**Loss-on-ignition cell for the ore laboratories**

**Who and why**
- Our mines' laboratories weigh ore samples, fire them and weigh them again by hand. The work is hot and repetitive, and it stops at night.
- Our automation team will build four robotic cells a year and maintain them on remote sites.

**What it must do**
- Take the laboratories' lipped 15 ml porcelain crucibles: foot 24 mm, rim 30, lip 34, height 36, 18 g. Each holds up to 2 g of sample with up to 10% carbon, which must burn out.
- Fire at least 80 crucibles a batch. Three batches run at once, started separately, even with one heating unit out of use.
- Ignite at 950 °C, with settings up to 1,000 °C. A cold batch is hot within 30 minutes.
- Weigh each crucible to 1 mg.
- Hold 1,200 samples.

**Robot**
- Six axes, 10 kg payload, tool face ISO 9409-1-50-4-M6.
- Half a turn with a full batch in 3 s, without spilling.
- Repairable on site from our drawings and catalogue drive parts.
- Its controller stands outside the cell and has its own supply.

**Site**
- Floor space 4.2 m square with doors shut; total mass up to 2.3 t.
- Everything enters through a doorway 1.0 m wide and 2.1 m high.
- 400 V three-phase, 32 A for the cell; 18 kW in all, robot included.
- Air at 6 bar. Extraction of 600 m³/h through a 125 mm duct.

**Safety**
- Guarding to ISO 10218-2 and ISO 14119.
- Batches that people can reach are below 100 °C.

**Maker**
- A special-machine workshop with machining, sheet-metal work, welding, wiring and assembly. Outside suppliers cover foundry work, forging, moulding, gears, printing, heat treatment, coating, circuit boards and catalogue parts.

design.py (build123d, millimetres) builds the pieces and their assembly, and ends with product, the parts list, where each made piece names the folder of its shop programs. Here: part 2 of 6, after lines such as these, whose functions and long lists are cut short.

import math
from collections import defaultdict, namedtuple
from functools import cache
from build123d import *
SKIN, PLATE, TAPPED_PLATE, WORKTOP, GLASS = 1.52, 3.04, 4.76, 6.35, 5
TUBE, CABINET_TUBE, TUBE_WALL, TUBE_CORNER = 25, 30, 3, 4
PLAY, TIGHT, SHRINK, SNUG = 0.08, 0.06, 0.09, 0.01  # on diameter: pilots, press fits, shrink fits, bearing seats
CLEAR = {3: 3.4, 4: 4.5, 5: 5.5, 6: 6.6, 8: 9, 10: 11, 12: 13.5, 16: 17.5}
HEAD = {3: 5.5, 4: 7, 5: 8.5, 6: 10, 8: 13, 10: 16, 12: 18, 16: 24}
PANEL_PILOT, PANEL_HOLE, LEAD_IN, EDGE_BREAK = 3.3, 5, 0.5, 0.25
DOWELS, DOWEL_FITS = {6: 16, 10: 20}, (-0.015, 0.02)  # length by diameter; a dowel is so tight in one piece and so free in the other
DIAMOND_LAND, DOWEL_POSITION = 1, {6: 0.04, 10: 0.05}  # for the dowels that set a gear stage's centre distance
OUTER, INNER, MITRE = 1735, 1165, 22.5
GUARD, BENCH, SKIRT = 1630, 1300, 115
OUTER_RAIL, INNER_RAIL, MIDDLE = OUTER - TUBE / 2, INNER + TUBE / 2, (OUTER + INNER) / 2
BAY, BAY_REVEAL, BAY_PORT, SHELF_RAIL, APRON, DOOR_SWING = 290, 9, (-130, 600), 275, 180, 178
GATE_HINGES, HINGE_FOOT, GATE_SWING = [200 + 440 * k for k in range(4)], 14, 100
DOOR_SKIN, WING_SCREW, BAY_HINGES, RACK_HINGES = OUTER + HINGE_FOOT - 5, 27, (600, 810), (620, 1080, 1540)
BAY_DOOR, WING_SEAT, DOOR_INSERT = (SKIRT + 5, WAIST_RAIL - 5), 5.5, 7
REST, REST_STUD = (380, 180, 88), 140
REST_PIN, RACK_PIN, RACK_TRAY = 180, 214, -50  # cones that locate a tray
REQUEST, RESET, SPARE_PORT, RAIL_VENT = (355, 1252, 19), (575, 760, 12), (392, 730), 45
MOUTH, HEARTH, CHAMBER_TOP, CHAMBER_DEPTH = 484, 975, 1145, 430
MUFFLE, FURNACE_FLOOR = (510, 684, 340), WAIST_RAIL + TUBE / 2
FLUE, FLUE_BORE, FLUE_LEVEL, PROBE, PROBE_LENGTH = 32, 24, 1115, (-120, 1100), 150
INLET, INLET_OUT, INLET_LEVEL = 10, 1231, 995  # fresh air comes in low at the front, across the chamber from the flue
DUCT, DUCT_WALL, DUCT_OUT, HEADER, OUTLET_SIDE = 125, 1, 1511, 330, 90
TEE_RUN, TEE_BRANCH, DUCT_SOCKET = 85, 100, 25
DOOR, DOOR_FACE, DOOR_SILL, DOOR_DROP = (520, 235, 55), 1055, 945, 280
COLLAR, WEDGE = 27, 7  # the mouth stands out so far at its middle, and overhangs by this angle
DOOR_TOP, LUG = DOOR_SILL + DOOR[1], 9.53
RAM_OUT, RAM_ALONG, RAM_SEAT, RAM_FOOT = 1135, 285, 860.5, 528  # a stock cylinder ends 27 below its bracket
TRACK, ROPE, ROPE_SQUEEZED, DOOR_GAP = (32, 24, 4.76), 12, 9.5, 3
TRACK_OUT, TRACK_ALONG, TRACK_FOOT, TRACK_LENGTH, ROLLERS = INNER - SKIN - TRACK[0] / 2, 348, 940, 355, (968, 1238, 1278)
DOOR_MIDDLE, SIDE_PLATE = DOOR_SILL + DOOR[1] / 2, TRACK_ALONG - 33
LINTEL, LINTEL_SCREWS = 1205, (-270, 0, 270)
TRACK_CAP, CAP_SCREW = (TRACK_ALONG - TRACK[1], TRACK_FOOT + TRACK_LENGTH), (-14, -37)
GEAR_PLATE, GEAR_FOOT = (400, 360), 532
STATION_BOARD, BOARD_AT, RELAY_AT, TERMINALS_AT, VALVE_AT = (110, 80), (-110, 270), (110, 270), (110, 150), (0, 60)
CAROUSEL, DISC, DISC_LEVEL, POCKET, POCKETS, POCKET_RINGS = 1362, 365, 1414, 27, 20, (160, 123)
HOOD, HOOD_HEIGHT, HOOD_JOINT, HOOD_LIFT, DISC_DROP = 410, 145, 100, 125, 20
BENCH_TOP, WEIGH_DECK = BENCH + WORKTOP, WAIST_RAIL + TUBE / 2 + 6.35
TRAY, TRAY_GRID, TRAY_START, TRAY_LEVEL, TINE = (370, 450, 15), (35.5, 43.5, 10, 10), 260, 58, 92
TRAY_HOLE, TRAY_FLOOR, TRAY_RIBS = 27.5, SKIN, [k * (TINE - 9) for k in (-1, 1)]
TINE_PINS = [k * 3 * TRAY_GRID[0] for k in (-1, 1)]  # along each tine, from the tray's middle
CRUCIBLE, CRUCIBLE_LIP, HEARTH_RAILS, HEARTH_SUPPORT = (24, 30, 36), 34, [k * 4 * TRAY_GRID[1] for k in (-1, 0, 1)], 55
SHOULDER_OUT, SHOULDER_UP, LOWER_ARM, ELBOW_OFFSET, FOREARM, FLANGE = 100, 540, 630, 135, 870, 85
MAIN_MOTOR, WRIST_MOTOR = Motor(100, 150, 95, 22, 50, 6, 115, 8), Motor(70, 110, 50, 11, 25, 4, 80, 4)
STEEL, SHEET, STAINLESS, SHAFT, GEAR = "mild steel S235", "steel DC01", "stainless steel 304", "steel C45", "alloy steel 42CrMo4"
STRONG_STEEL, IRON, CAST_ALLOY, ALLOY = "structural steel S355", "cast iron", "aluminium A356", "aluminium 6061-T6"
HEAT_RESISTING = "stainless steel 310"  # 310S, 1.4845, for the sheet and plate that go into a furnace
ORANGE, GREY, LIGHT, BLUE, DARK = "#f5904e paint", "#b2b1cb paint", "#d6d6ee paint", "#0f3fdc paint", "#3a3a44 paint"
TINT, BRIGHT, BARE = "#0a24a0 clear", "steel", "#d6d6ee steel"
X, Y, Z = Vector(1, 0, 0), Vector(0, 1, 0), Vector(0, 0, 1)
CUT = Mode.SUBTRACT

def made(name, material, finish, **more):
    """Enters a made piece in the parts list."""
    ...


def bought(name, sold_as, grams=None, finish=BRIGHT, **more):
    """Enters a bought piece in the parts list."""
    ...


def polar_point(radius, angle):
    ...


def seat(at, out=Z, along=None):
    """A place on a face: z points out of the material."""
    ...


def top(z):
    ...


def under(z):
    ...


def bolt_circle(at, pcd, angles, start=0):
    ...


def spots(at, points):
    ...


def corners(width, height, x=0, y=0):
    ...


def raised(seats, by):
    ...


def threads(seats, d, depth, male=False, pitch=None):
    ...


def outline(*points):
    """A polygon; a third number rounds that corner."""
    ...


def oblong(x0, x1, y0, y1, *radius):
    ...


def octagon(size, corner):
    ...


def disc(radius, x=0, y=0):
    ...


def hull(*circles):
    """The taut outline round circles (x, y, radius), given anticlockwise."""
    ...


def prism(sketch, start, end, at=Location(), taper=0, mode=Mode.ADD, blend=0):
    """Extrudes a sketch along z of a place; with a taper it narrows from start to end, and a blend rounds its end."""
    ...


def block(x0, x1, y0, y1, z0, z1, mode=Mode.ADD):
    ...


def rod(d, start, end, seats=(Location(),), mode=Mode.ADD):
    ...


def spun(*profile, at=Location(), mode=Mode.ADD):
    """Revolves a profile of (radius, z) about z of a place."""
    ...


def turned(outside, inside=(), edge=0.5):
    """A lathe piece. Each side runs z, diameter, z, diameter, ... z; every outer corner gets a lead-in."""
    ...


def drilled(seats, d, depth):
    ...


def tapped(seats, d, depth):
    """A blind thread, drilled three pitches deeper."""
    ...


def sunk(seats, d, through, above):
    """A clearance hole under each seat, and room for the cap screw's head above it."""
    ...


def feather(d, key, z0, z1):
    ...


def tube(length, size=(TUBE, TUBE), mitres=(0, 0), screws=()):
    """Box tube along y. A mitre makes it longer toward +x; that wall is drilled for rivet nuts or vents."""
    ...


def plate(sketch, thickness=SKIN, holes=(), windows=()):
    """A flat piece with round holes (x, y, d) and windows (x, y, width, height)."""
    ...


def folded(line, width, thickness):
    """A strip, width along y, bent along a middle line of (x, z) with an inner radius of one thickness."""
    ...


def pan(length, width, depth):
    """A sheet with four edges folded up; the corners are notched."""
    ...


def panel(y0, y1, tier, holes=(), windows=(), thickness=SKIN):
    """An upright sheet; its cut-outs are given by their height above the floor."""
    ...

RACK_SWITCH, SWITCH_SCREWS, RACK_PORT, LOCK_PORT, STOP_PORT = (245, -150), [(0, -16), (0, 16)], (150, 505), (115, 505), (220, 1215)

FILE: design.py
@bought("Door switch", "coded magnetic safety switch, 2 NC, 24 V, with lead", 40, "black plastic")
def make_door_switch():
    with BuildPart() as part:
        block(-8, 30, -9, 9, 0, 14)
        block(-6, 6, -22, 22, 0, 6)
        drilled(spots(top(6), SWITCH_SCREWS), PANEL_HOLE, 6)
    return part.part


@bought("Switch magnet", "coded actuator magnet, for bonding", 12, "black plastic")
def make_switch_magnet():
    with BuildPart() as part:
        block(-13, 0, -9, 9, 3, 14)
    return part.part


def hinge_pin_half(switch=False):
    with BuildPart() as part:
        turned((-25, 16, -10, 8 - PLAY, 10, 16, 25), edge=0)
        for z in (-25, 10):
            block(0, HINGE_FOOT, -5, 5, z, z + 15)
        if switch:
            rod(14, -50, -25)
    return part.part


def hinge_eye_half(wing):
    with BuildPart() as part:
        rod(16, -9.9, 9.9)
        block(0, wing, -5, 5, -9.9, 9.9)
        rod(8, -10, 10, mode=CUT)
    return part.part


@bought("Gate hinge pin", "weld-on hinge 16 x 50", 60, "blackened steel")
def make_gate_hinge_pin():
    return hinge_pin_half()


@bought("Gate hinge eye", "weld-on hinge 16 x 50", 35, "blackened steel")
def make_gate_hinge_eye():
    return hinge_eye_half(HINGE_FOOT)


@bought("Switch hinge pin", "weld-on hinge 16 x 50 with safety switch insert, 2 NC, 24 V", 80, "blackened steel")
def make_switch_hinge_pin():
    return hinge_pin_half(switch=True)


@bought("Switch hinge eye", "weld-on hinge 16 x 50 with safety switch insert, 2 NC, 24 V", 35, "blackened steel")
def make_switch_hinge_eye():
    return hinge_eye_half(HINGE_FOOT)


@bought("Door hinge pin", "torque hinge 16 x 50 with screw-on wing", 60, "blackened steel")
def make_door_hinge_pin():
    return hinge_pin_half()


@bought("Door hinge eye", "torque hinge 16 x 50 with screw-on wing", 65, "blackened steel")
def make_door_hinge_eye():
    with BuildPart() as part:
        add(hinge_eye_half(35))
        sunk([seat((WING_SCREW, WING_SEAT - 5, 0), Y)], 5, WING_SEAT, 5)
    return part.part


@bought("Door insert", "knurled, flanged threaded insert M5 for plastics sheet", 1.3, "brass", threads=threads([top(GLASS)], 5, GLASS + 1))
def make_door_insert():
    with BuildPart() as part:
        turned((-1, 11, 0, DOOR_INSERT + 0.05, GLASS), (-1, 5, GLASS), edge=0)
    return part.part


# ======================================================================== Tray rests, tray and fork

# A tray from a furnace cools on one of the first three rests, which like the benches under them are bare stainless.
# The fourth rest, beside the acrylic hood, and the painted racks take only trays that have cooled below 100 C.
@made("Tray rest", STAINLESS, BARE)
def make_tray_rest():
    a, low, high = (REST[0] - SKIN) / 2, SKIN / 2, REST[2] - SKIN / 2
    with BuildPart() as part:
        folded([(22 - a, high), (-a, high), (-a, low), (a, low), (a, high), (a - 22, high)], REST[1], SKIN)
        drilled(spots(top(SKIN), [(-REST_STUD, 0), (REST_STUD, 0)]), 8, SKIN)
    return part.part


@made("Saddle", STAINLESS, BARE)
def make_saddle():
    low, high = SKIN / 2, REST[2] - 1.5 * SKIN
    with BuildPart() as part:
        folded([(-75, low), (-55, low), (-55, high), (55, high), (55, low), (75, low)], 110, SKIN)
        drilled(spots(top(REST[2]), [(0, -42), (0, 0), (0, 42)]), 12, 5)
    return part.part


@bought("Tray cone", "stainless weld-on locating cone 8 x 7", 2, BARE, material=STAINLESS)
def make_tray_cone():
    with BuildPart() as part:
        spun((0, 0), (4, 0), (4, 1.5), (0.5, 7), (0, 7))
    return part.part


@made("Tray", HEAT_RESISTING, "#38383c steel")
def make_tray():
    """It stays in the furnace for each ignition. Ribs and floor are TIG welded to it with 310 filler."""
    with BuildPart() as part:
        pan(*TRAY)
        with GridLocations(*TRAY_GRID):
            Cylinder(TRAY_HOLE / 2, 2 * SKIN, mode=CUT)
    return part.part


@made("Tray rib", HEAT_RESISTING, "#38383c steel")
def make_tray_rib():
    return plate(oblong(4 - TRAY[0] / 2, TRAY[0] / 2 - 4, SKIN, TRAY[2] - TRAY_FLOOR))


@made("Tray floor", HEAT_RESISTING, "#38383c steel")
def make_tray_floor():
    """The crucibles stand on it, loose in the tray's holes. Its slots take the fork's pins and the cones of a rest or rack, hot or cold.
    It is as thick as the tray's face, so that both heat and cool at one rate and the tray stays flat."""
    a, b = (size / 2 - SKIN for size in TRAY[:2])
    vents = [(i * TRAY_GRID[0], j * TRAY_GRID[1], 26) for i in range(-4, 5) for j in (-4, -3, -1, 0, 1, 3, 4) if i or abs(j) < 4]
    slots = [(0, way * (y - 2.5), 8.4, 13.4) for y in (REST_PIN, RACK_PIN) for way in (-1, 1)]
    slots += [(x, way * (TINE - 1), 14, 9) for x in TINE_PINS for way in (-1, 1)]
    return plate(oblong(-a, a, -b, b), TRAY_FLOOR, vents, slots)


@bought("Crucible", "glazed porcelain crucible 30 x 36 with lip, 15 ml", 18, "#128a48 paint", material="ceramic", prop=True)
def make_crucible():
    foot, rim, height = CRUCIBLE
    with BuildPart() as part:
        spun((0, 0), (foot / 2, 0), (rim / 2 - 1.5 * (rim - foot) / height, height - 3), (CRUCIBLE_LIP / 2, height - 3), (CRUCIBLE_LIP / 2, height), (rim / 2 - 2, height), (foot / 2 - 1.8, 2.5), (0, 2.5))
    return part.part


TOOL_SCREWS = bolt_circle(top(0), 50, 4, 45)  # ISO 9409-1-50-4-M6
TOOL_NECK, TOOL_DISC, FORK_BACK = 37, 18, 6.35
FORK_START = FLANGE + TOOL_NECK + TOOL_DISC


@made("Tool neck", ALLOY, "black anodised aluminium")
def make_tool_neck():
    with BuildPart() as part:
        turned((-4, 31.5 - PLAY, 0, 62, TOOL_NECK), (-4, 22, TOOL_NECK - 5, 31.5, TOOL_NECK))
        drilled(raised(TOOL_SCREWS, TOOL_NECK), CLEAR[6], TOOL_NECK)
        drilled([under(0) * Pos(25, 0)], 6.1, 9)
    return part.part


@made("Heat barrier", STAINLESS, "#a9b8a6 steel")
def make_heat_barrier():
    """Its rim shades the wrist from the furnace's mouth."""
    with BuildPart() as part:
        turned((-4, 31.3, 0, 92, 10, 80, TOOL_DISC), (-4, 22, TOOL_DISC))
        drilled(raised(TOOL_SCREWS, TOOL_DISC), CLEAR[6], TOOL_DISC)
    return part.part


@made("Fork back", STAINLESS, "stainless steel")
def make_fork_back():
    shape = outline((-30, -36, 10), (30, -36, 10), (TINE + 12, 10, 6), (TINE + 12, 54, 4), (-TINE - 12, 54, 4), (-TINE - 12, 10, 6))
    return plate(shape, FORK_BACK, [(0, 0, 22), *[(s.position.X, s.position.Y, CLEAR[6]) for s in TOOL_SCREWS]])


@made("Tine", HEAT_RESISTING, "stainless steel")
def make_tine():
    """With the fork rolled a quarter turn, the eye in the tip lifts one crucible by its lip."""
    a = TRAY_START - FORK_START - FORK_BACK - 4
    b, bed = a + TRAY[0] + 8, TRAY_LEVEL  # the tray grows by 7 in the furnace
    eye, half, throat, tip = b + 11, 20, 14.7, b + 22  # the tip passes between two neighbours on the carousel
    level = bed + 5 - half
    mouth = [(tip, level - 17), (eye + 6, level - throat), (eye, level - throat), (eye, level + throat), (eye + 6, level + throat), (tip, level + 17)]
    below = [(0, 18), (a, 30), (b - 70, bed - 18), (eye - 16, level - half), (tip, level - half)]
    above = [(tip, bed + 5), (b + 2, bed + 5), (b, bed), (a, bed), (a - 2, bed + 6), (a - 12, bed + 6), (a - 24, 50), (0, 50)]
    return plate(outline(*below, *mouth, *above), FORK_BACK, [(eye, level, CRUCIBLE[1] + 0.4)])


@bought("Tine pin", "stainless weld-on locating pin 6 x 10, pointed", 2, "stainless steel", material=STAINLESS)
def make_tine_pin():
    """Its straight foot stands in the tray's floor, and holds the tray sideways when the arm swings or stops."""
    with BuildPart() as part:
        spun((0, 0), (3, 0), (3, 5), (0.5, 10), (0, 10))
    return part.part


@made("Fork tie", STAINLESS, "stainless steel")
def make_fork_tie():
    return tube(2 * TINE - FORK_BACK, (25, 15))


# ======================================================================== Furnaces

RAM_PORTS, FITTING_HOLE, SWITCH_HOLE = (RAM_SEAT - 21, RAM_SEAT - DOOR_DROP - 70), 18, 740
FURNACE_UNIT = "insulating firebrick and fibre muffle 1100 C with mouth collar, air inlet, heating elements 230 V 3.5 kW and thermal cut-out"
MUFFLE_FLOOR, PLUG_DEPTH = FURNACE_FLOOR + SKIN, INNER - 2 * SKIN - DOOR_FACE
MUFFLE_REAR, SHELL_HALF = seat((MUFFLE[0], 0, -MUFFLE_FLOOR), X), MUFFLE[1] / 2 + 5
HEADROOM, LID_FLANGE, LID_SCREWS = 6, 22, [(y, 12) for y in (-300, 300)]
LID = MUFFLE_FLOOR + MUFFLE[2] + HEADROOM
SEAL_FACE = Plane(Pos(0, 0, PLUG_DEPTH - COLLAR) * Rot(-WEDGE, 0, 0))


def plug_outline(inset, *radius):
    a, b = (size / 2 - 3 - inset for size in DOOR[:2])
    return oblong(-a, a, -b, b, *radius)


@made("Furnace shell", SHEET, GREY)
def make_furnace_shell():
    a = SHELL_HALF
    with BuildPart() as part:
        folded([(-a, LID - FURNACE_FLOOR), (-a, SKIN / 2), (a, SKIN / 2), (a, LID - FURNACE_FLOOR)], MUFFLE[0], SKIN)
        for way, out, level, d in ((1, DUCT_OUT, FLUE_LEVEL, FLUE), (-1, INLET_OUT, INLET_LEVEL, INLET)):
            drilled([seat((way * (a + SKIN / 2), INNER + MUFFLE[0] / 2 - out, level - FURNACE_FLOOR), X * way)], 2 * d, SKIN)
    return part.part


@made("Heat shield", SHEET, GREY)
def make_heat_shield():
    return plate(oblong(-250, 200, -BAY - 8, BAY + 8))  # keeps an air gap between furnace and controls


@made("Furnace lid", SHEET, GREY)
def make_furnace_lid():
    with BuildPart() as part:
        folded([(-MUFFLE[0] + 15, SKIN / 2), (-SKIN / 2, SKIN / 2), (-SKIN / 2, LID_FLANGE)], 2 * SHELL_HALF + 10, SKIN)
        drilled(spots(seat((0, 0, 0), X), LID_SCREWS), PANEL_PILOT, SKIN)
    return part.part


@made("Furnace back", SHEET, GREY)
def make_furnace_back():
    holes = [(*PROBE, 24), *[(y, LID + z, PANEL_HOLE) for y, z in LID_SCREWS]]
    return panel(-SHELL_HALF - 1.5, SHELL_HALF + 1.5, (FURNACE_FLOOR, LID + LID_FLANGE), holes, [(110, 990, 70, 40)])


@bought("Muffle", FURNACE_UNIT, 52000, "#efe9d8 paint", material="ceramic", threads=threads(spots(MUFFLE_REAR, [PROBE]), 10, 14))
def make_muffle():
    with BuildPart() as part:
        block(0, MUFFLE[0], -MUFFLE[1] / 2, MUFFLE[1] / 2, 0, MUFFLE[2])
        block(0, CHAMBER_DEPTH, -MOUTH / 2, MOUTH / 2, HEARTH - MUFFLE_FLOOR, CHAMBER_TOP - MUFFLE_FLOOR, CUT)
        block(30, CHAMBER_DEPTH - 10, -MOUTH / 2 - 14, MOUTH / 2 + 14, HEARTH - MUFFLE_FLOOR + 10, CHAMBER_TOP - MUFFLE_FLOOR - 10, CUT)
        for y in HEARTH_RAILS:  # hearth supports, between which the tines pass
            block(20, CHAMBER_DEPTH, y - 20, y + 20, HEARTH - MUFFLE_FLOOR, HEARTH - MUFFLE_FLOOR + HEARTH_SUPPORT)
        for d, depth in ((FLUE + 0.5, 30), (FLUE_BORE, 90)):
            drilled([seat((DUCT_OUT - INNER, MUFFLE[1] / 2, FLUE_LEVEL - MUFFLE_FLOOR), Y)], d, depth)
        drilled([seat((INLET_OUT - INNER, -MUFFLE[1] / 2, INLET_LEVEL - MUFFLE_FLOOR), -Y)], INLET, 90)
        drilled(spots(MUFFLE_REAR, [PROBE]), 8, 80)
        drilled(spots(MUFFLE_REAR, [PROBE]), 10, 14)
        drilled([seat((0, y, LINTEL - MUFFLE_FLOOR), -X) for y in LINTEL_SCREWS], 10, 14)
        prism(oblong(80, 140, 975, 1005), 0, 24, MUFFLE_REAR)
    return part.part


@bought("Mouth collar", FURNACE_UNIT, 1000, "#1c1c20 paint", material="ceramic")
def make_mouth_collar():
    """Its face overhangs: the rising door wedges the rope on it in the last 20 mm, and is clear of it for the rest of the stroke."""
    with BuildPart() as part:
        prism(plug_outline(-5), 0, PLUG_DEPTH + SKIN)
        split(bisect_by=SEAL_FACE)
        prism(oblong(-MOUTH / 2, MOUTH / 2, HEARTH - DOOR_MIDDLE, CHAMBER_TOP - DOOR_MIDDLE), 0, PLUG_DEPTH + SKIN, mode=CUT)
    return part.part


@bought("Front lining", "calcium-silicate board 1000 C, 520 x 320 x 20", 850, "#efe9d8 paint", material="ceramic")
def make_front_lining():
    return panel(-DOOR[0] / 2, DOOR[0] / 2, (0, 320), thickness=20)  # keeps the parked door's heat from the controls


@bought("Heating element", FURNACE_UNIT, 700, "blackened steel")
def make_heating_element():
    with BuildPart() as part:
        with BuildLine(Plane.XZ) as path:
            FilletPolyline(*[(40 * k, 60 * way * (-1) ** k) for k in range(10) for way in (-1, 1)], radius=18)
        with BuildSketch(Plane.XY.offset(-60)):
            Circle(4)
        sweep(path=path.wire())
    return part.part


@bought("Thermocouple", "type K thermocouple probe 6 x 150, M10, with glass-braided lead", 45, threads=threads([top(0)], 10, 12, True))
def make_thermocouple():
    with BuildPart() as part:
        add(nut(4, 13, 8))
        turned((-PROBE_LENGTH, 6, -12, 10, 0, 8, 20), edge=0)
    return part.part


@made("Door pan", SHEET, BLUE)
def make_door_pan():
    with BuildPart() as part:
        pan(*DOOR)
    return part.part


@bought("Door plug", "rigidised ceramic-fibre door plug 1100 C", 3400, "#1c1c20 paint", material="ceramic")
def make_door_plug():
    with BuildPart() as part:
        prism(plug_outline(0), 0, PLUG_DEPTH)
        split(bisect_by=SEAL_FACE.offset(-ROPE_SQUEEZED), keep=Keep.BOTTOM)
        prism(plug_outline(ROPE, 6), 0, PLUG_DEPTH)
        split(bisect_by=SEAL_FACE.offset(-DOOR_GAP), keep=Keep.BOTTOM)
    return part.part


@bought("Door seal", "ceramic-fibre rope seal 12", 90, "#1c1c20 paint", material="ceramic")
def make_door_seal():
    with BuildPart() as part:  # drawn as it is squeezed against the mouth collar
        prism(plug_outline(0, ROPE + 6), 0, PLUG_DEPTH)
        prism(plug_outline(ROPE, 6), 0, PLUG_DEPTH, mode=CUT)
        split(bisect_by=SEAL_FACE.offset(-ROPE_SQUEEZED))
        split(bisect_by=SEAL_FACE, keep=Keep.BOTTOM)
    return part.part


@made("Door lug", STEEL, DARK)
def make_door_lug():
    a, b, nose = DOOR[0] / 2 - RAM_ALONG, SIDE_PLATE - RAM_ALONG, DOOR_FACE - RAM_OUT
    return plate(outline((nose + 15, a), (nose + 52, a), (nose + 60, -16), (16, -16), (16, b), (nose + 40, b)), LUG, [(0, 0, CLEAR[10] + 1)])


@made("Sill lug", STEEL, DARK)
def make_sill_lug():
    return plate(oblong(24, 51, 0, SIDE_PLATE - DOOR[0] / 2), TAPPED_PLATE)


@made("Roller plate", STEEL, DARK)
def make_roller_plate():
    """The lowest roller enters the track before the rope touches, so that the seal's push lies between rollers."""
    low, _, high = levels = [z - DOOR_TOP for z in ROLLERS]
    shape = outline((-72, low - 15), (12, low - 15, 6), (12, high + 12, 6), (-12, high + 12, 6), (-54, 8), (-54, -16), (-12, -30, 6), (-12, low + 20, 6), (-72, low + 8))
    return plate(shape, 6.35, [(0, z, CLEAR[10]) for z in levels])


@bought("Roller nut", "ISO4035 M10x1")
def make_roller_nut():
    return nut(10, 16, 5)


@bought("Track roller", "cam follower KR22, 22 x 12, M10 x 1 stud, with 9 mm spacer", 50, threads=threads([top(-2)], 10, 12, True, 1))
def make_track_roller():
    with BuildPart() as part:
        turned((-14, 10, 0, 15, 9, 22, 21))
    return part.part


@made("Door track", STEEL, LIGHT)
def make_door_track():
    a, high, web = TRACK[0] / 2, *TRACK[1:]
    with BuildPart() as part:
        prism(outline((-a, 0), (a, 0), (a, high), (a - web, high), (a - web, web), (web - a, web), (web - a, high), (-a, high)), 0, TRACK_LENGTH)
    return part.part


@made("Left track cap", SHEET, LIGHT)
def make_left_track_cap():
    with BuildPart() as part:
        folded([(-TRACK[0], SKIN / 2), (-SKIN / 2, SKIN / 2), (-SKIN / 2, -45)], 2 * TRACK[1], SKIN)
        block(-4, 0, -2, TRACK[1], -45, SKIN, CUT)
        drilled([seat((0, *CAP_SCREW), X)], PANEL_HOLE, SKIN)
    return part.part


@made("Right track cap", SHEET, LIGHT)
def make_right_track_cap():
    with BuildPart() as part:
        add(make_left_track_cap())
        mirror(about=Plane.XZ, mode=Mode.REPLACE)
    return part.part


@made("Lintel", SHEET, LIGHT)
def make_lintel():
    with BuildPart() as part:
        folded([(-SKIN / 2, -14), (-SKIN / 2, 42), (-24, 42), (-24, 24)], 590, SKIN)
        drilled([seat((0, y, 0), X) for y in LINTEL_SCREWS], PANEL_HOLE, SKIN)
    return part.part


@made("Cylinder bracket", STEEL, GREY)
def make_cylinder_bracket():
    wall = INNER - SKIN - RAM_OUT
    with BuildPart() as part:
        folded([(-22, -PLATE / 2), (wall - PLATE / 2, -PLATE / 2), (wall - PLATE / 2, RAM_FOOT - RAM_SEAT)], 40, PLATE)
        drilled([top(0)], 22.5, PLATE)
        for z, d in ((RAM_PORTS[0], FITTING_HOLE), (SWITCH_HOLE, 14)):
            drilled([seat((wall, 0, z - RAM_SEAT), X)], d, PLATE)
    return part.part


def air_barrel(stroke, caps, ports, proud):
    """ISO 6432, bore 25: the M22 nose stands on z = 0, the ports point to +x."""
    length = stroke + PISTON + sum(caps)
    turned((-length, 30, 22 - length, 27, -26, 30, 0, 22, 20), edge=0)
    rod(13, 0, proud, [seat((0, 0, z), X) for z in ports])
    rod(25, caps[1] - length, -caps[0], mode=CUT)
    rod(10, -caps[0], 20, mode=CUT)


def air_rod(stroke, caps):
    """Piston and rod with its M10 x 1.25 end; a lock nut that is run right on ends at z = 0."""
    length = PISTON + caps[0] + stroke + ROD_OUT - ROD_END
    with BuildPart() as part:
        turned((-length, 25 - PLAY, PISTON - length, 10 - PLAY, -5, 10, ROD_END), edge=0)
    return part.part


DOOR_RAM, HOOD_RAM = "air cylinder ISO 6432 25 x 280, cushioned, with end switch, 6 bar", "air cylinder ISO 6432 25 x 125, cushioned, with a switch at each end, 6 bar"
ROD_PITCH, PISTON, DOOR_CAPS, HOOD_CAPS, PORT, PORT_PITCH = 1.25, 26, (28, 22), (24, 20), 9.73, 0.907  # ports G1/8
ROD_OUT, ROD_END = 50, 17  # ISO 6432: the drawn-in rod ends so far from the shoulder, and so far beyond a lock nut
DOOR_PORTS = [seat((15, 0, z - RAM_SEAT + PLATE), X) for z in RAM_PORTS]
NOSE_THREAD, ROD_THREAD = threads([top(20)], 22, 20, True), threads([top(ROD_END)], 10, 22, True, ROD_PITCH)


@bought("Door cylinder", DOOR_RAM, 420, "aluminium", threads=NOSE_THREAD + threads(DOOR_PORTS, PORT, 7, pitch=PORT_PITCH))
def make_door_cylinder():
    with BuildPart() as part:
        block(0, 19, -4, 4, -DOOR_DROP - 45, -35)
        air_barrel(DOOR_DROP, DOOR_CAPS, [port.position.Z for port in DOOR_PORTS], 15)
        drilled(DOOR_PORTS, PORT, 7)
    return part.part


@bought("Air fitting", "all-metal push-in fitting G1/8 for 6 mm hose, inside hexagon", 12, "brass", threads=threads([top(0)], PORT, 5.5, True, PORT_PITCH))
def make_air_fitting():
    with BuildPart() as part:  # screwed in from behind the front
        turned((-5.5, PORT, 0, 12, 20), edge=0)
    return part.part


@bought("Door piston rod", DOOR_RAM, 300, threads=ROD_THREAD)
def make_door_piston_rod():
    return air_rod(DOOR_DROP, DOOR_CAPS)


@bought("Nose nut", "thin nut M22 x 1.5", 35, threads=threads([top(8)], 22, 8))
def make_nose_nut():
    return nut(22, 30, 8)


# ======================================================================== Fume extraction

# Each flue ends inside a downpipe, whose open top draws the warm air from under the bench and cools the fumes with it.
# The same suction draws about 12 l/min of fresh air through each muffle's inlet and over the crucibles.
# One header takes all four to the outlet, on which the works' extraction duct pulls 600 m3/h.
DOWNPIPE, DOWNPIPE_TOP = SHELL_HALF + (SKIN + DUCT) / 2, 1230
DUCT_BEND = (DUCT_OUT - DUCT) * math.tan(math.radians(MITRE))
OUTLET = (DOWNPIPE - TEE_RUN - DUCT_BEND) / 2
DUCT_BORE, DUCT_SLEEVE = DUCT - 2 * DUCT_WALL, DUCT + 2 * DUCT_WALL


def pipe(outside, bore, start, end):
    with BuildPart() as part:
        turned((start, outside, end), (start, bore, end), edge=0)
    return part.part


@bought("Flue pipe", "mullite tube 32 x 24 x 90", 85, "#efe9d8 paint", material="ceramic")
def make_flue_pipe():
    return pipe(FLUE, FLUE_BORE, -30, 60)


@made("Downpipe", STAINLESS, "stainless steel")
def make_downpipe():
    with BuildPart() as part:
        add(pipe(DUCT, DUCT_BORE, HEADER + TEE_BRANCH, DOWNPIPE_TOP))
        drilled([seat((0, -DUCT / 2, FLUE_LEVEL), -Y)], FLUE + 4, 8)
    return part.part


@made("Long duct", STAINLESS, "stainless steel")
def make_long_duct():
    return pipe(DUCT, DUCT_BORE, 0, DUCT_BEND + DOWNPIPE - TEE_RUN)


@made("Half duct", STAINLESS, "stainless steel")
def make_half_duct():
    return pipe(DUCT, DUCT_BORE, 0, DUCT_BEND + OUTLET - TEE_RUN)


@made("Short duct", STAINLESS, "stainless steel")
def make_short_duct():
    return pipe(DUCT, DUCT_BORE, 0, DUCT_BEND - DOWNPIPE - TEE_RUN)


@made("Outlet duct", STAINLESS, "stainless steel")
def make_outlet_duct():
    return pipe(DUCT, DUCT_BORE, TEE_BRANCH, OUTER + 65 - DUCT_OUT)  # spigot for a 125 duct, EN 1506


@bought("Duct tee", "stainless duct tee 125 with clamp collars", 800, "stainless steel")
def make_duct_tee():
    ends = [seat((0, 0, 0), Y * way) for way in (1, -1)]
    with BuildPart() as part:
        rod(DUCT_SLEEVE, -TEE_RUN - DUCT_SOCKET, TEE_RUN + DUCT_SOCKET, ends[:1])
        rod(DUCT, 0, TEE_BRANCH)
        rod(DUCT_BORE, -TEE_RUN, TEE_RUN, ends[:1], CUT)
        rod(DUCT, TEE_RUN, TEE_RUN + DUCT_SOCKET, ends, CUT)
        rod(DUCT_BORE - 1, 0, TEE_BRANCH, mode=CUT)
    return part.part


@bought("Duct bend", "stainless duct bend 125, 45 degrees, with clamp collars", 450, "stainless steel")
def make_duct_bend():
    ends = [seat((DUCT, 0, 0), -Y), Rot(0, 0, 2 * MITRE) * seat((DUCT, 0, 0), Y)]
    with BuildPart() as part:
        revolve(Plane.XZ * (disc(DUCT_SLEEVE / 2, DUCT) - disc(DUCT_BORE / 2, DUCT)), Axis.Z, 2 * MITRE)
        rod(DUCT_SLEEVE + 2, 0, DUCT_SOCKET, ends)
        rod(DUCT, 0, DUCT_SOCKET, ends, CUT)
    return part.part


@bought("Duct cap", "stainless duct end cap 125 with plugged test nipple", 180, "stainless steel")
def make_duct_cap():
    with BuildPart() as part:
        turned((0, DUCT, 30, 10, 42), (0, DUCT_BORE, 29, 0, 42), edge=0)
    return part.part


@bought("Duct clip", "duct clamp band 125 x 40 x 0.8 with seal", 120, "stainless steel", material=STAINLESS, flexible=True)
def make_duct_clip():
    return pipe(DUCT + 1.6, DUCT, TEE_BRANCH - 20, TEE_BRANCH + 20)


# ======================================================================== Carousel and weighing station

LIFT_TOP, STOOL = WEIGH_DECK + 95, 152
HOOD_ROOF, HEAD_PLATE = BENCH_TOP + HOOD_HEIGHT, 12.7
HEAD_SEAT = GUARD - TUBE + TUBE_WALL + HEAD_PLATE
LIFT_SCREWS, STOOL_SCREWS, STEPPER_SCREWS = corners(40, 110), [(0, -25), (0, 25)], corners(47, 47)
PILLAR, PILLAR_FOOT, PILLAR_WAY, PILLAR_PLATE, BALANCE_SCREWS = (100, 80), (170, 150), (180, 160), 7.94, corners(216, 80)
BALANCE_HEIGHT, DRAUGHT_GAP, PAN_LEVEL = 95, 10, DISC_LEVEL - DISC_DROP - 2
BALANCE_TABLE, STEM_FOOT = BENCH - DRAUGHT_GAP - BALANCE_HEIGHT, BENCH - DRAUGHT_GAP + 3
LIFT_RAM = "guided air cylinder 25 x 20, with a switch at each end, 6 bar"
STEPPER = "NEMA 23 stepper motor with 5:1 gearhead, home sensor and RS-485 driver, 24 V 2 A"


@made("Weigh deck", STEEL, GREY)
def make_weigh_deck():
    return plate(oblong(-145, 145, -BAY - 5, BAY + 5), 6.35, [(x, y, 6) for x, y in LIFT_SCREWS], [(0, POCKET_RINGS[0], *PILLAR_WAY)])


@bought("Lift cylinder", LIFT_RAM, 950, "aluminium")
def make_lift_cylinder():
    with BuildPart() as part:
        block(-28, 28, -45, 45, 0, 65)
        block(-28, 28, -63, 63, 0, 10)
        block(28, 33, -4, 4, 4, 50)  # rail of the end switches
        drilled(spots(top(10), LIFT_SCREWS), CLEAR[6], 10)
        drilled(spots(top(65), [(0, -32), (0, 0), (0, 32)]), 12, 60)
        rod(25, 5, 37, mode=CUT)
    return part.part


@bought("Lift yoke", LIFT_RAM, 350, threads=threads(spots(top(0), STOOL_SCREWS), 6, 10))
def make_lift_yoke():
    with BuildPart() as part:
        block(-24, 24, -44, 44, -10, 0)
        drilled(spots(top(0), STOOL_SCREWS), 6, 10)
        rod(12 - PLAY, -70, -10, spots(top(0), [(0, -32), (0, 0), (0, 32)]))
        rod(25 - PLAY, -70, -58)
    return part.part


@made("Motor stool", STEEL, GREY)
def make_motor_stool():
    with BuildPart() as part:
        folded([(35, PLATE / 2), (-48, PLATE / 2), (-48, STOOL - PLATE / 2), (35, STOOL - PLATE / 2)], 76, PLATE)
        drilled(spots(top(PLATE), STOOL_SCREWS), CLEAR[6], PLATE)
        drilled(spots(top(STOOL), STEPPER_SCREWS), CLEAR[5], PLATE)
        drilled(spots(top(STOOL), STOOL_SCREWS), 9, PLATE)  # for the driver
        drilled([top(STOOL)], 30.5, PLATE)
    return part.part


@bought("Stepper", STEPPER, 1300, "black paint", threads=threads(spots(top(0), STEPPER_SCREWS), 5, 10))
def make_stepper():
    with BuildPart() as part:
        prism(octagon(57, 3), -105, 0)
        rod(30, 0, 2)
        rod(10, -12, 2, mode=CUT)
        rod(36, -70, -12, mode=CUT)
        drilled(spots(top(0), STEPPER_SCREWS), 5, 10)
    return part.part


@bought("Stepper shaft", STEPPER, 300)
def make_stepper_shaft():
    with BuildPart() as part:
        turned((-69.95, 36 - PLAY, -12.05, 9.97, 30), edge=0)
        block(4.5, 6, -5, 5, 8, 30, CUT)
    return part.part


SPINDLE_FOOT = LIFT_TOP + STOOL - PLATE + 10
SPINDLE = DISC_LEVEL - 6 - SPINDLE_FOOT

@made("Carousel shaft", "stainless steel 303", "stainless steel")
def make_carousel_shaft():
    with BuildPart() as part:
        turned((0, 22, SPINDLE - 18, 15.96, SPINDLE))
        drilled([under(0)], 10, 23)
        drilled([seat((11, 0, 10), X)], 5, 8)
    return part.part


@made("Carousel bush", "phosphor bronze", "bronze")
def make_carousel_bush():
    with BuildPart() as part:
        turned((-30, 30, 0, 56, 6), (-30, 22 + PLAY, 6))
        drilled(bolt_circle(top(6), 44, 3), CLEAR[4], 6)
    return part.part


@made("Carousel hub", ALLOY, "aluminium")
def make_carousel_hub():
    with BuildPart() as part:
        turned((-24, 32, -10, 72, 0, 24, 5), (-24, 16, -5, 10, 5))
        drilled(bolt_circle(top(0), 56, 3), 5, 10)
        drilled([seat((-16, 0, -17), -X)], 5, 9)
    return part.part


@made("Carousel disc", ALLOY, "#fbfae4 paint")
def make_carousel_disc():
    pockets = [(*polar_point(radius, 90 + 360 * (k + ring / 2) / POCKETS), POCKET) for ring, radius in enumerate(POCKET_RINGS) for k in range(POCKETS)]
    windows = [(*polar_point(68, 30 + 60 * k), 26 if k % 2 else 40) for k in range(6)]
    return plate(disc(DISC / 2), 6.35, [*pockets, *windows, (0, 0, 24.3), *[(*polar_point(28, a), CLEAR[5]) for a in (0, 120, 240)]])


@made("Pillar foot", STEEL, GREY)
def make_pillar_foot():
    a, b = (size / 2 for size in PILLAR_FOOT)
    return plate(oblong(-a, a, -b, b, 6), PILLAR_PLATE, [(0, 0, 12), *[(*p, CLEAR[10]) for p in corners(2 * a - 34, 2 * b - 34)]])  # grouted level, for M10 anchors


@made("Balance pillar", STEEL, GREY)
def make_balance_pillar():
    return tube(BALANCE_TABLE - 2 * PILLAR_PLATE, PILLAR)  # stands on the floor and touches nothing of the ring


@made("Balance table", STEEL, GREY)
def make_balance_table():
    return plate(oblong(-120, 120, -60, 60, 6), PILLAR_PLATE, [(*p, 5) for p in BALANCE_SCREWS])


@bought("Balance", "weigh module 200 g x 0.1 mg over 65 g of preload, RS-485, 24 V", 3200, "stainless steel", threads=threads([top(BALANCE_HEIGHT + 13)], 6, 10, True))
def make_balance():
    with BuildPart() as part:
        prism(oblong(-116, 116, -55, 55, 6), 0, 5)
        prism(oblong(-100, 100, -55, 55, 6), 5, BALANCE_HEIGHT)
        turned((BALANCE_HEIGHT, 18, BALANCE_HEIGHT + 3, 6, BALANCE_HEIGHT + 13), edge=0)
        drilled(spots(top(5), BALANCE_SCREWS), CLEAR[5], 5)
    return part.part


@bought("Draught ring", "self-adhesive soft foam ring 30 x 60 x 14", 2, "grey foam", material="foam")
def make_draught_ring():
    return pipe(60, 30, 0, DRAUGHT_GAP)  # drawn as it is squeezed between balance and bench


@made("Balance stem", ALLOY, "#eeeadc anodised aluminium")
def make_balance_stem():
    height = PAN_LEVEL - PLATE - STEM_FOOT
    with BuildPart() as part:
        turned((0, 16, height, 7.9, height + 2.5))
        tapped([under(0)], 6, 12)
    return part.part


@made("Balance pan", ALLOY, "#eeeadc anodised aluminium")
def make_balance_pan():
    """It reaches under both rings of pockets. They are staggered, so it takes one crucible and passes between those of the other ring."""
    tip = POCKET_RINGS[1] - POCKET_RINGS[0] - 11
    return plate(outline((-4, tip, 2), (4, tip, 2), (9, 11, 2), (-9, 11, 2)), PLATE, [(0, 0, 8)])


@made("Hood wall", "acrylic", "clear")
def make_hood_wall():
    with BuildPart() as part:
        turned((0, HOOD, HOOD_JOINT), (0, HOOD - 2 * GLASS, HOOD_JOINT), edge=0)
    return part.part


@made("Hood rim", "acrylic", "clear")
def make_hood_rim():
    with BuildPart() as part:  # lifts with the roof and opens the way to the disc
        turned((HOOD_JOINT, HOOD, HOOD_HEIGHT), (HOOD_JOINT, HOOD - 2 * GLASS, HOOD_HEIGHT), edge=0)
    return part.part


@bought("Hood insert", "flanged threaded insert M10 x 1.25", 20, "aluminium", threads=threads([top(8)], 10, 17, pitch=ROD_PITCH))
def make_hood_insert():
    with BuildPart() as part:
        turned((-9, 15, -3, 24, 0, 15.9, 8), (-9, 10, 8), edge=0)
    return part.part


@made("Hood roof", "acrylic", "clear")
def make_hood_roof():
    return plate(disc(HOOD / 2), 8, [(0, 0, 16)])


@made("Head arm", STEEL, "#bcd8f2 paint")
def make_head_arm():
    return tube(OUTER - TUBE - CAROUSEL - 24)


@made("Head plate", STEEL, GREY)
def make_head_plate():
    """Its tongue is welded into the head arm's open end."""
    return plate(disc(22) + oblong(0, 60, -8.5, 8.5), HEAD_PLATE, [(0, 0, 22)])


HOOD_TAIL, HOOD_SWITCHES = -HOOD_LIFT - PISTON - sum(HOOD_CAPS), -50
HOOD_PORTS = (-14, HOOD_TAIL + 12)


@bought("Hood cylinder", HOOD_RAM, 300, "aluminium", threads=NOSE_THREAD)
def make_hood_cylinder():
    with BuildPart() as part:
        block(0, 19, -4, 4, HOOD_TAIL + 30, -35)  # rail of the end switches
        air_barrel(HOOD_LIFT, HOOD_CAPS, HOOD_PORTS, 20)
        rod(22, HOOD_TAIL - 22, HOOD_TAIL)
        drilled([seat((11, 0, HOOD_TAIL - 12), X)], 8, 22)
    return part.part


@bought("Hood piston rod", HOOD_RAM, 200, threads=ROD_THREAD)
def make_hood_piston_rod():
    """Its thread leaves 3 mm both ways to set the hood down on its wall."""
    return air_rod(HOOD_LIFT, HOOD_CAPS)


# ======================================================================== Controls

RELAY, TERMINALS, VALVE, VALVE_PORTS, SWITCHBOARD = (70, 50, 80), (60, 50, 45), (70, 50, 50), (44, 24), (210, 400, 300)
SWITCHBOARD_OUT, SWITCHBOARD_SCREWS = OUTER - 3 - SWITCHBOARD[0] / 2, corners(140, 424, -15)
GLANDS = {"Mains": (-75, -170), "Bus": (-75, -110), "Air": (-75, -60), "Earth": (-75, 60), "Gate switch 1": (-75, 115), "Bay stop": (-75, 160),
          "Feed": (-15, -170), "Rack stop": (-15, -110), "Suction": (-30, 170), "Air supply": (10, 170),
          "Rack switch": (45, -170), "Gate switch 2": (45, -125), "Controller bus": (50, 125), "Controller stop": (50, 170),
          "Request button": (-15, -60), "Reset switch": (-15, -15), "Gate lock": (45, -80), "Rack lock": (45, -35)}
LEAVING = {"Supply": -400, "Air supply": 340, "Controller stop": 270, "Controller bus": 305}
SHELF, PANEL_EARTH, BACK_EARTH = SKIRT + TUBE + WORKTOP, (220, 675), (220, 940)
EARTH_AT, GEAR_EARTH, SWITCH_EARTH, TIE_SADDLE = (-20, 0), (175, 320), 480, 5


def board_holes(size, x=0, y=0):
    return corners(size[0] - 10, size[1] - 10, x, y)


def feet(x=0, y=0):
    """The two fixing holes that relay, terminals and valve have in common."""
    return [(x, y - 32), (x, y + 32)]


def footed_box(width, height, depth, ports=(), fins=0):
    with BuildPart() as part:
        block(-12, 12, -38, 38, 0, 4)
        prism(oblong(-width / 2, width / 2, -height / 2, height / 2, 2), 0, depth)
        drilled(spots(top(4), feet()), CLEAR[4], 4)
        if ports:
            rod(11, 0, 8, spots(top(depth), ports))
        for k in range(fins):
            for way in (1, -1):
                block(14 * way, width * way, -height, height, 6 + 8 * k, 11 + 8 * k, CUT)
    return part.part


@made("Gear plate", STEEL, GREY)
def make_gear_plate():
    holes = [(*p, 3) for p in board_holes(STATION_BOARD, *BOARD_AT)] + [(*p, 4) for at in (RELAY_AT, TERMINALS_AT, VALVE_AT) for p in feet(*at)]
    return plate(oblong(-GEAR_PLATE[0] / 2, GEAR_PLATE[0] / 2, 0, GEAR_PLATE[1]), TAPPED_PLATE, holes)


def bare_board(size):
    return plate(oblong(-size[0] / 2, size[0] / 2, -size[1] / 2, size[1] / 2), 1.6, [(*p, 3.2) for p in board_holes(size)])


@made("Station board", "FR4", "green plastic")
def make_station_board():
    return bare_board(STATION_BOARD)


@bought("Heater relay", "solid-state relay 230 V 30 A on heat sink with 20 A fuse, 24 V input", 450, "black plastic")
def make_heater_relay():
    return footed_box(*RELAY, fins=5)


@bought("Terminal block", "five-pole distribution block 400 V 41 A", 160, "grey plastic")
def make_terminal_block():
    return footed_box(*TERMINALS)


@bought("Air valve", "5/3 valve, two solenoids 24 V 2 W, spring-centred to exhaust, on twin-port base with pilot checks and flow controls", 320, "aluminium")
def make_air_valve():
    return footed_box(*VALVE, corners(*VALVE_PORTS))


@made("Switchboard shelf", STEEL, GREY)
def make_switchboard_shelf():
    return plate(oblong(-275, 275, -230, 230), WORKTOP, [(SWITCHBOARD_OUT - MIDDLE + x, y, 6) for x, y in SWITCHBOARD_SCREWS])


@bought("Switchboard", "switchboard 400 V 32 A with locking door: breakers, two contactors, safety relays with monitored reset and release timer, PLC, 24 V 10 A supply, suction switch, air service unit with safety dump valve", 24000, GREY)
def make_switchboard():
    face, width, height = SWITCHBOARD[0] / 2, *SWITCHBOARD[1:]
    with BuildPart() as part:
        Box(*SWITCHBOARD, align=(Align.CENTER, Align.CENTER, Align.MIN))
        block(face, face + 16, 3 - width / 2, width / 2 - 3, 3, height - 3)  # its door stands out through the plinth
        rod(24, 0, 5, [seat((face + 16, width / 2 - 30, height / 2), X)])
        rod(28, 0, 15, spots(top(height), GLANDS.values()))
        block(-face, face, -222, 222, 0, 4)
        drilled(spots(top(4), SWITCHBOARD_SCREWS), CLEAR[6], 4)
    return part.part


@bought("Main switch", "enclosed padlockable main switch 400 V 40 A, four poles, flush, with clamp collar", 550, "#b2b1cb plastic")
def make_main_switch():
    with BuildPart() as part:
        prism(oblong(-40, 40, -40, 40, 3), -90, 0)
        prism(oblong(-45, 45, -45, 45, 4), 0, 4)
        rod(50, 4, 7)
        prism(oblong(-6, 6, -30, 30, 3), 7, 20)
    return part.part


@bought("Earth stud", "weld-on earth stud M6 x 16 with nut and toothed washer", 5, "copper")
def make_earth_stud():
    with BuildPart() as part:
        turned((0, 12, 3, 6, 19), edge=0)
    return part.part


@bought("Earth screw", "screw-in earth stud M6 x 16 with nut and toothed washer", 7, "brass", threads=threads([top(0)], 6, 9, True))
def make_earth_screw():
    with BuildPart() as part:
        turned((-9, 6, 0, 12, 3, 6, 19), edge=0)
    return part.part


@bought("Tie saddle", "weld-on steel saddle for cable ties", 4, GREY, material=STEEL)
def make_tie_saddle():
    with BuildPart() as part:
        block(-10, 10, -4, 4, 0, TIE_SADDLE)
        block(-5, 5, -4, 4, 0, TIE_SADDLE - 2, CUT)
    return part.part


@bought("Stop button", "emergency stop button 22 mm, 2 NC, 24 V, with clamp collar", 70, "red plastic")
def make_stop_button():
    with BuildPart() as part:
        turned((-40, 22.45, 0, 30, 12, 40, 26), edge=1)
    return part.part


def flush_button(d):
    with BuildPart() as part:
        turned((-40, d - 0.05, 0, d + 3, 2))
    return part.part


@bought("Request button", "lit push button 19 mm, 1 NO, 24 V, with clamp collar", 25, "black plastic")
def make_request_button():
    return flush_button(REQUEST[2])


@bought("Reset switch", "spring-return key switch 12 mm, 1 NO, 24 V, with clamp collar", 20, "black plastic")
def make_reset_switch():
    with BuildPart() as part:
        add(flush_button(RESET[2]))
        block(-0.8, 0.8, -3.5, 3.5, -10, 2, CUT)
    return part.part


# ======================================================================== Standard parts

def socket(d, z, depth):
    with BuildSketch() as sketch:
        RegularPolygon(d / 2, 6, major_radius=False)
    prism(sketch.sketch, z - depth, z, mode=CUT)


@cache
def make_cap_screw(d, length):
    with BuildPart() as part:
        turned((-length, d, 0, HEAD[d], d), edge=0)
        socket({3: 2.5, 4: 3, 5: 4, 6: 5}.get(d, d - 2), d, 0.55 * d)
    return part.part


@bought("Set screw", "ISO4026 M5x6")
def make_set_screw():
    with BuildPart() as part:
        turned((-6, 5, 0), edge=0.6)
        socket(2.5, 0, 2.3)
    return part.part


@bought("Small set screw", "ISO4026 M3x3")
def make_small_set_screw():
    with BuildPart() as part:
        turned((-3, 3, 0), edge=0.35)
        socket(1.5, 0, 1.2)
    return part.part


@bought("Oil plug", "socket screw plug M10 x 10, with sealing coat", 5, "blackened steel", threads=threads([top(0)], 10, 10, True))
def make_oil_plug():
    with BuildPart() as part:
        turned((-10, 10, 0), edge=1)
        socket(5, 0, 4)
    return part.part


@bought("Panel screw", "TAPPING 4.2x13")
def make_panel_screw():
    with BuildPart() as part:
        spun((0, -13), (0.4, -13), (2.1, -9.6), (2.1, 0), (4, 0), (4, 2), (2.6, 3.5), (0, 3.5))
    return part.part


@bought("Cover screw", "ISO7380 M5x12")
def make_cover_screw():
    with BuildPart() as part:
        spun((0, -12), (2.5, -12), (2.5, 0), (4.75, 0), (4.75, 0.4), (3.6, 1.9, 4), (1.9, 2.75), (0, 2.75))
        socket(3, 2.75, 2)
    return part.part


@bought("Pane screw", "flanged button head screw M5 x 12, ISO 7380-2, with locking patch", 3, "blackened steel", threads=threads([top(0)], 5, 12, True))
def make_pane_screw():
    with BuildPart() as part:
        spun((0, -12), (2.5, -12), (2.5, 0), (5.9, 0), (5.9, 1), (4.4, 1), (1.9, 2.75), (0, 2.75))
        socket(3, 2.75, 2)
    return part.part


@bought("Joint screw", "ISO7380 M6x25")
def make_joint_screw():
    with BuildPart() as part:
        spun((0, -25), (3, -25), (3, 0), (5.25, 0), (5.25, 0.5), (4.1, 2.3, 4), (2.5, 3.3), (0, 3.3))
        socket(4, 3.3, 2.4)
    return part.part


@bought("Weld stud", "stainless weld stud M6 x 10, ISO 13918", 2, BARE, material=STAINLESS, threads=threads([top(10)], 6, 10, True))
def make_weld_stud():
    with BuildPart() as part:
        rod(6, 0, 10)
    return part.part


@bought("Stud nut", "ISO4032 M6")
def make_stud_nut():
    return nut(6, 10, 5.2)


@bought("Rivet nut", "flush-head rivet nut M5", 2, material=STEEL, threads=threads([top(0)], 5, 12))
def make_rivet_nut():
    with BuildPart() as part:
        turned((-12, 7, 0), (-12, 5, 0), edge=0)
    return part.part


def nut(d, flats, height):
    with BuildPart() as part:
        with BuildSketch():
            RegularPolygon(flats / 2, 6, major_radius=False)
            Circle(d / 2, mode=CUT)
        extrude(amount=height)
    return part.part


@bought("Rod nut", "ISO4035 M10x1.25")
def make_rod_nut():
    return nut(10, 16, 5)


@bought("Dowel", "ISO2338 6x16")
def make_dowel():
    with BuildPart() as part:
        turned((0, 6, 16), edge=0.6)
    return part.part


@bought("Large dowel", "ISO2338 10x20")
def make_large_dowel():
    with BuildPart() as part:
        turned((0, 10, DOWELS[10]), edge=1)
    return part.part


def diamond_dowel(d):
    """Its free half bears on two lands only. With x toward its round partner, it stops the turn and leaves their distance free."""
    with BuildPart() as part:
        turned((0, d, DOWELS[d]), edge=d / 10)
        relief = outline((DIAMOND_LAND / 2, d / 2), (d / 3, 0), (DIAMOND_LAND / 2, -d / 2), (d, -d / 2), (d, d / 2))
        for turn in (0, 180):
            prism(relief, DOWELS[d] / 2, DOWELS[d], Rot(0, 0, turn), mode=CUT)
    return part.part


@bought("Diamond dowel", "diamond locating pin 6 x 16, hardened, press-in shank m6", 3, material="bearing steel 100Cr6")
def make_diamond_dowel():
    return diamond_dowel(6)


@bought("Large diamond dowel", "diamond locating pin 10 x 20, hardened, press-in shank m6", 9, material="bearing steel 100Cr6")
def make_large_diamond_dowel():
    return diamond_dowel(10)


@bought("Board pillar", "hex pillar M3 x 8, male and female", 2, "brass", threads=threads([top(0)], 3, 4.5, True) + threads([top(8)], 3, 6))
def make_board_pillar():
    with BuildPart() as part:
        add(nut(3, 5.5, 8))
        rod(3, -4.5, 2)
    return part.part


def cable_clip(bore, height):
    with BuildPart() as part:
        turned((-8, 6, 0, 11, height), edge=0)
        rod(bore + 6, -6, 6, [seat((0, 0, height), X)])
        rod(bore, -8, 8, [seat((0, 0, height), X)], CUT)
    return part.part


CLIP_STUD, LOW_CLIP, HIGH_CLIP = threads([top(0)], 6, 8, True), 14, 36


@bought("Trunk clip", "cushioned cable clamp 15 with M6 stud", 14, "black plastic", threads=CLIP_STUD)
def make_trunk_clip():
    return cable_clip(14.5, LOW_CLIP)


@bought("Branch clip", "cushioned cable clamp 6 with M6 stud", 8, "black plastic", threads=CLIP_STUD)
def make_branch_clip():
    return cable_clip(6, LOW_CLIP - 4)


@bought("Arm clip", "cushioned cable clamp 12 on post with M6 stud", 18, "black plastic", threads=CLIP_STUD)
def make_arm_clip():
    return cable_clip(12, HIGH_CLIP)


def grommet(bore, hole, length):
    with BuildPart() as part:
        turned((-length, hole, 0, hole + 5, 3), (-length, bore, 3), edge=0)
    return part.part


@bought("Base grommet", "split cable grommet 15 in 24", 8, "black rubber", material="rubber")
def make_base_grommet():
    return grommet(14.5, 24, 16)


@bought("Elbow grommet", "split cable grommet 10 in 20", 4, "black rubber", material="rubber")
def make_elbow_grommet():
    return grommet(10.3, 20, 5)


@bought("Branch grommet", "split cable grommet 6 in 18", 3, "black rubber", material="rubber")
def make_branch_grommet():
    return grommet(6, 18, 5)


@bought("Hose grommet", "open silicone grommet 9 in 14", 1, "black rubber", material="silicone")
def make_hose_grommet():
    return grommet(9, 14, 5)


@bought("Wall grommet", "open grommet 32 in 40", 5, "black rubber", material="rubber")
def make_wall_grommet():
    return grommet(32, 40, 5)


BEARINGS = {"688": (8, 16, 5), "608": (8, 22, 7), "6004": (20, 42, 12), "6006": (30, 55, 13), "6204": (20, 47, 14), "6804": (20, 32, 7), "6805": (25, 37, 7), "6914": (70, 100, 16), "6826": (130, 165, 18)}


@cache
def make_bearing_ring(size, inner):
    bore, outside, width = BEARINGS[size]
    race = bore + 0.32 * (outside - bore)
    track = lambda d, play: (0, d, width / 3 - play, d + 0.08 * race, 2 * width / 3 + play, d, width)
    with BuildPart() as part:
        turned(*((track(race, 0), (0, bore, width)) if inner else ((0, outside, width), track(race + PLAY, PLAY / 2))), edge=0)
    return part.part


# ======================================================================== Servo motors and reducers

MAIN_SERVO = "AC servo motor 2.5 kW, 7 Nm, 4500 rpm, 400 V 5 A, with shaft seal, 24 V brake and resolver"
WRIST_SERVO = "AC servo motor 400 W, 1.3 Nm, 6000 rpm, 400 V 1.5 A, with 24 V brake and resolver"
MOTOR_FLANGE, CAP_SCREWS, PLATE_SCREW = 10, [(0, -38), (0, 38)], (27, 0)


def motor_screws(m, z=0):
    return bolt_circle(under(z), m.pcd, 4, 45)


def motor_stack(m):
    """Where the stator, the brake, the rear bearing and the resolver begin and end."""
    return [-k * m.length for k in (0.14, 0.6, 0.64, 0.76, 0.84, 0.94)]


def motor_housing(m):
    a, _, _, shield, resolver, end = motor_stack(m)
    prism(octagon(m.size, 0.29 * m.size), -m.length, 0)
    prism(octagon(m.size, 0.05 * m.size), -MOTOR_FLANGE, 0)
    rod(m.pilot - PLAY, 0, 3)
    rod(m.shaft + 3, end, 3, mode=CUT)
    rod(0.88 * m.size, shield, a + 4, mode=CUT)
    rod(0.5 * m.size, end, resolver, mode=CUT)
    drilled(motor_screws(m, -MOTOR_FLANGE), CLEAR[m.screw], MOTOR_FLANGE)


def motor_rotor(m):
    a, b, _, _, _, end = motor_stack(m)
    journal = m.shaft + 3 - PLAY
    with BuildPart() as part:
        turned((end + 0.05, journal, b, 0.5 * m.size, a, journal + 8, a + 3.95, journal, 8, m.shaft - 0.02, m.reach), edge=0)
        feather(m.shaft, m.key, 11, m.reach - 2)
    return part.part


def motor_ring(m, outside, bore, first):
    z = motor_stack(m)
    with BuildPart() as part:
        turned((z[first + 1], outside * m.size, z[first]), (z[first + 1], bore, z[first]), edge=0)
    return part.part


@bought("Main motor", MAIN_SERVO, 1900, ORANGE, threads=threads(spots(under(-MAIN_MOTOR.length), CAP_SCREWS), 4, 9))
def make_main_motor():
    with BuildPart() as part:
        block(45, 84, -28, 28, -MAIN_MOTOR.length, 28 - MAIN_MOTOR.length)
        motor_housing(MAIN_MOTOR)
        drilled(spots(under(-MAIN_MOTOR.length), CAP_SCREWS), 4, 9)
    return part.part


@bought("Main rotor", MAIN_SERVO, 1600)
def make_main_rotor():
    return motor_rotor(MAIN_MOTOR)


@bought("Main stator", MAIN_SERVO, 2200, "copper")
def make_main_stator():
    return motor_ring(MAIN_MOTOR, 0.88, 51.5, 0)


@bought("Main brake", MAIN_SERVO, 750, "blackened steel")
def make_main_brake():
    return motor_ring(MAIN_MOTOR, 0.88, 26, 2)


@bought("Main resolver", MAIN_SERVO, 160, "brass")
def make_main_resolver():
    return motor_ring(MAIN_MOTOR, 0.5, 26, 4)


@bought("Wrist motor", WRIST_SERVO, 600, ORANGE, threads=threads(spots(under(-WRIST_MOTOR.length), [PLATE_SCREW]), 4, 9))
def make_wrist_motor():
    with BuildPart() as part:
        block(0, 20, -20, 20, -WRIST_MOTOR.length - 24, -WRIST_MOTOR.length)
        motor_housing(WRIST_MOTOR)
        drilled(spots(under(-WRIST_MOTOR.length), [PLATE_SCREW]), 4, 9)
    return part.part


@bought("Wrist rotor", WRIST_SERVO, 420)
def make_wrist_rotor():
    return motor_rotor(WRIST_MOTOR)


@bought("Wrist stator", WRIST_SERVO, 700, "copper")
def make_wrist_stator():
    return motor_ring(WRIST_MOTOR, 0.88, 36, 0)


@bought("Wrist brake", WRIST_SERVO, 260, "blackened steel")
def make_wrist_brake():
    return motor_ring(WRIST_MOTOR, 0.88, 15, 2)


@bought("Wrist resolver", WRIST_SERVO, 70, "brass")
def make_wrist_resolver():
    return motor_ring(WRIST_MOTOR, 0.5, 15, 4)


@made("Motor cap", ALLOY, ORANGE)
def make_motor_cap():
    with BuildPart() as part:
        prism(hull((0, 0, 59), (40, 0, 57)), -20, 4)
        prism(hull((0, 0, 55.5), (40, 0, 53.5)), -20, 0, mode=CUT)
        drilled(spots(top(4), CAP_SCREWS), CLEAR[4], 4)
    return part.part


def case_screws(r, at):
    return bolt_circle(at, r.pcd, r.angles)


def hub_screws(r, at):
    return bolt_circle(at, r.hub_pcd, r.hub_count)


def reducer_case(r):
    with BuildPart() as part:
        turned((5, r.body - PLAY, r.seat[0], r.flange, r.seat[1], r.body - PLAY, r.length), (5, r.carrier, 16, r.carrier + 12, r.length - 12, r.carrier, r.length), edge=0)
        drilled(case_screws(r, top(r.seat[1])), CLEAR[r.screw], r.seat[1] - r.seat[0])
    return part.part


def reducer_carrier(r, bolted_through=True):
    d, end = r.carrier - PLAY, r.length - 2
    with BuildPart() as part:
        turned((0, d, 16.04, d + 12, r.length - 12.04, d, end), (0, r.shaft, 20, r.shaft + 10, 34, r.shaft, end), edge=0)
        if bolted_through:
            turned((-4, r.spigot - PLAY / 2, 1), (-4, r.shaft, 1))
            sunk(hub_screws(r, top(end - 14)), r.hub_screw, end, 14)
        else:
            drilled(hub_screws(r, under(0)), r.hub_screw, 20)
    return part.part


def reducer_input(r, start, end):
    turned((start, r.shaft - PLAY, 20.04, r.shaft + 10 - PLAY, 33.96, r.shaft - PLAY, end), edge=0)


CYCLOID_1 = "hollow cycloidal reducer size 100C, 35.75:1, 980 Nm, with main bearings and lip seals"
CYCLOID_2 = "cycloidal reducer size 125N, 81:1, 1225 Nm, with main bearings and lip seals"
CYCLOID_3 = "cycloidal reducer size 42N, 121:1, 412 Nm, with main bearings and lip seals"
WHEEL_1_SEAT, WHEEL_2_SEAT, WHEEL_FACE = under(-34), top(88), 19
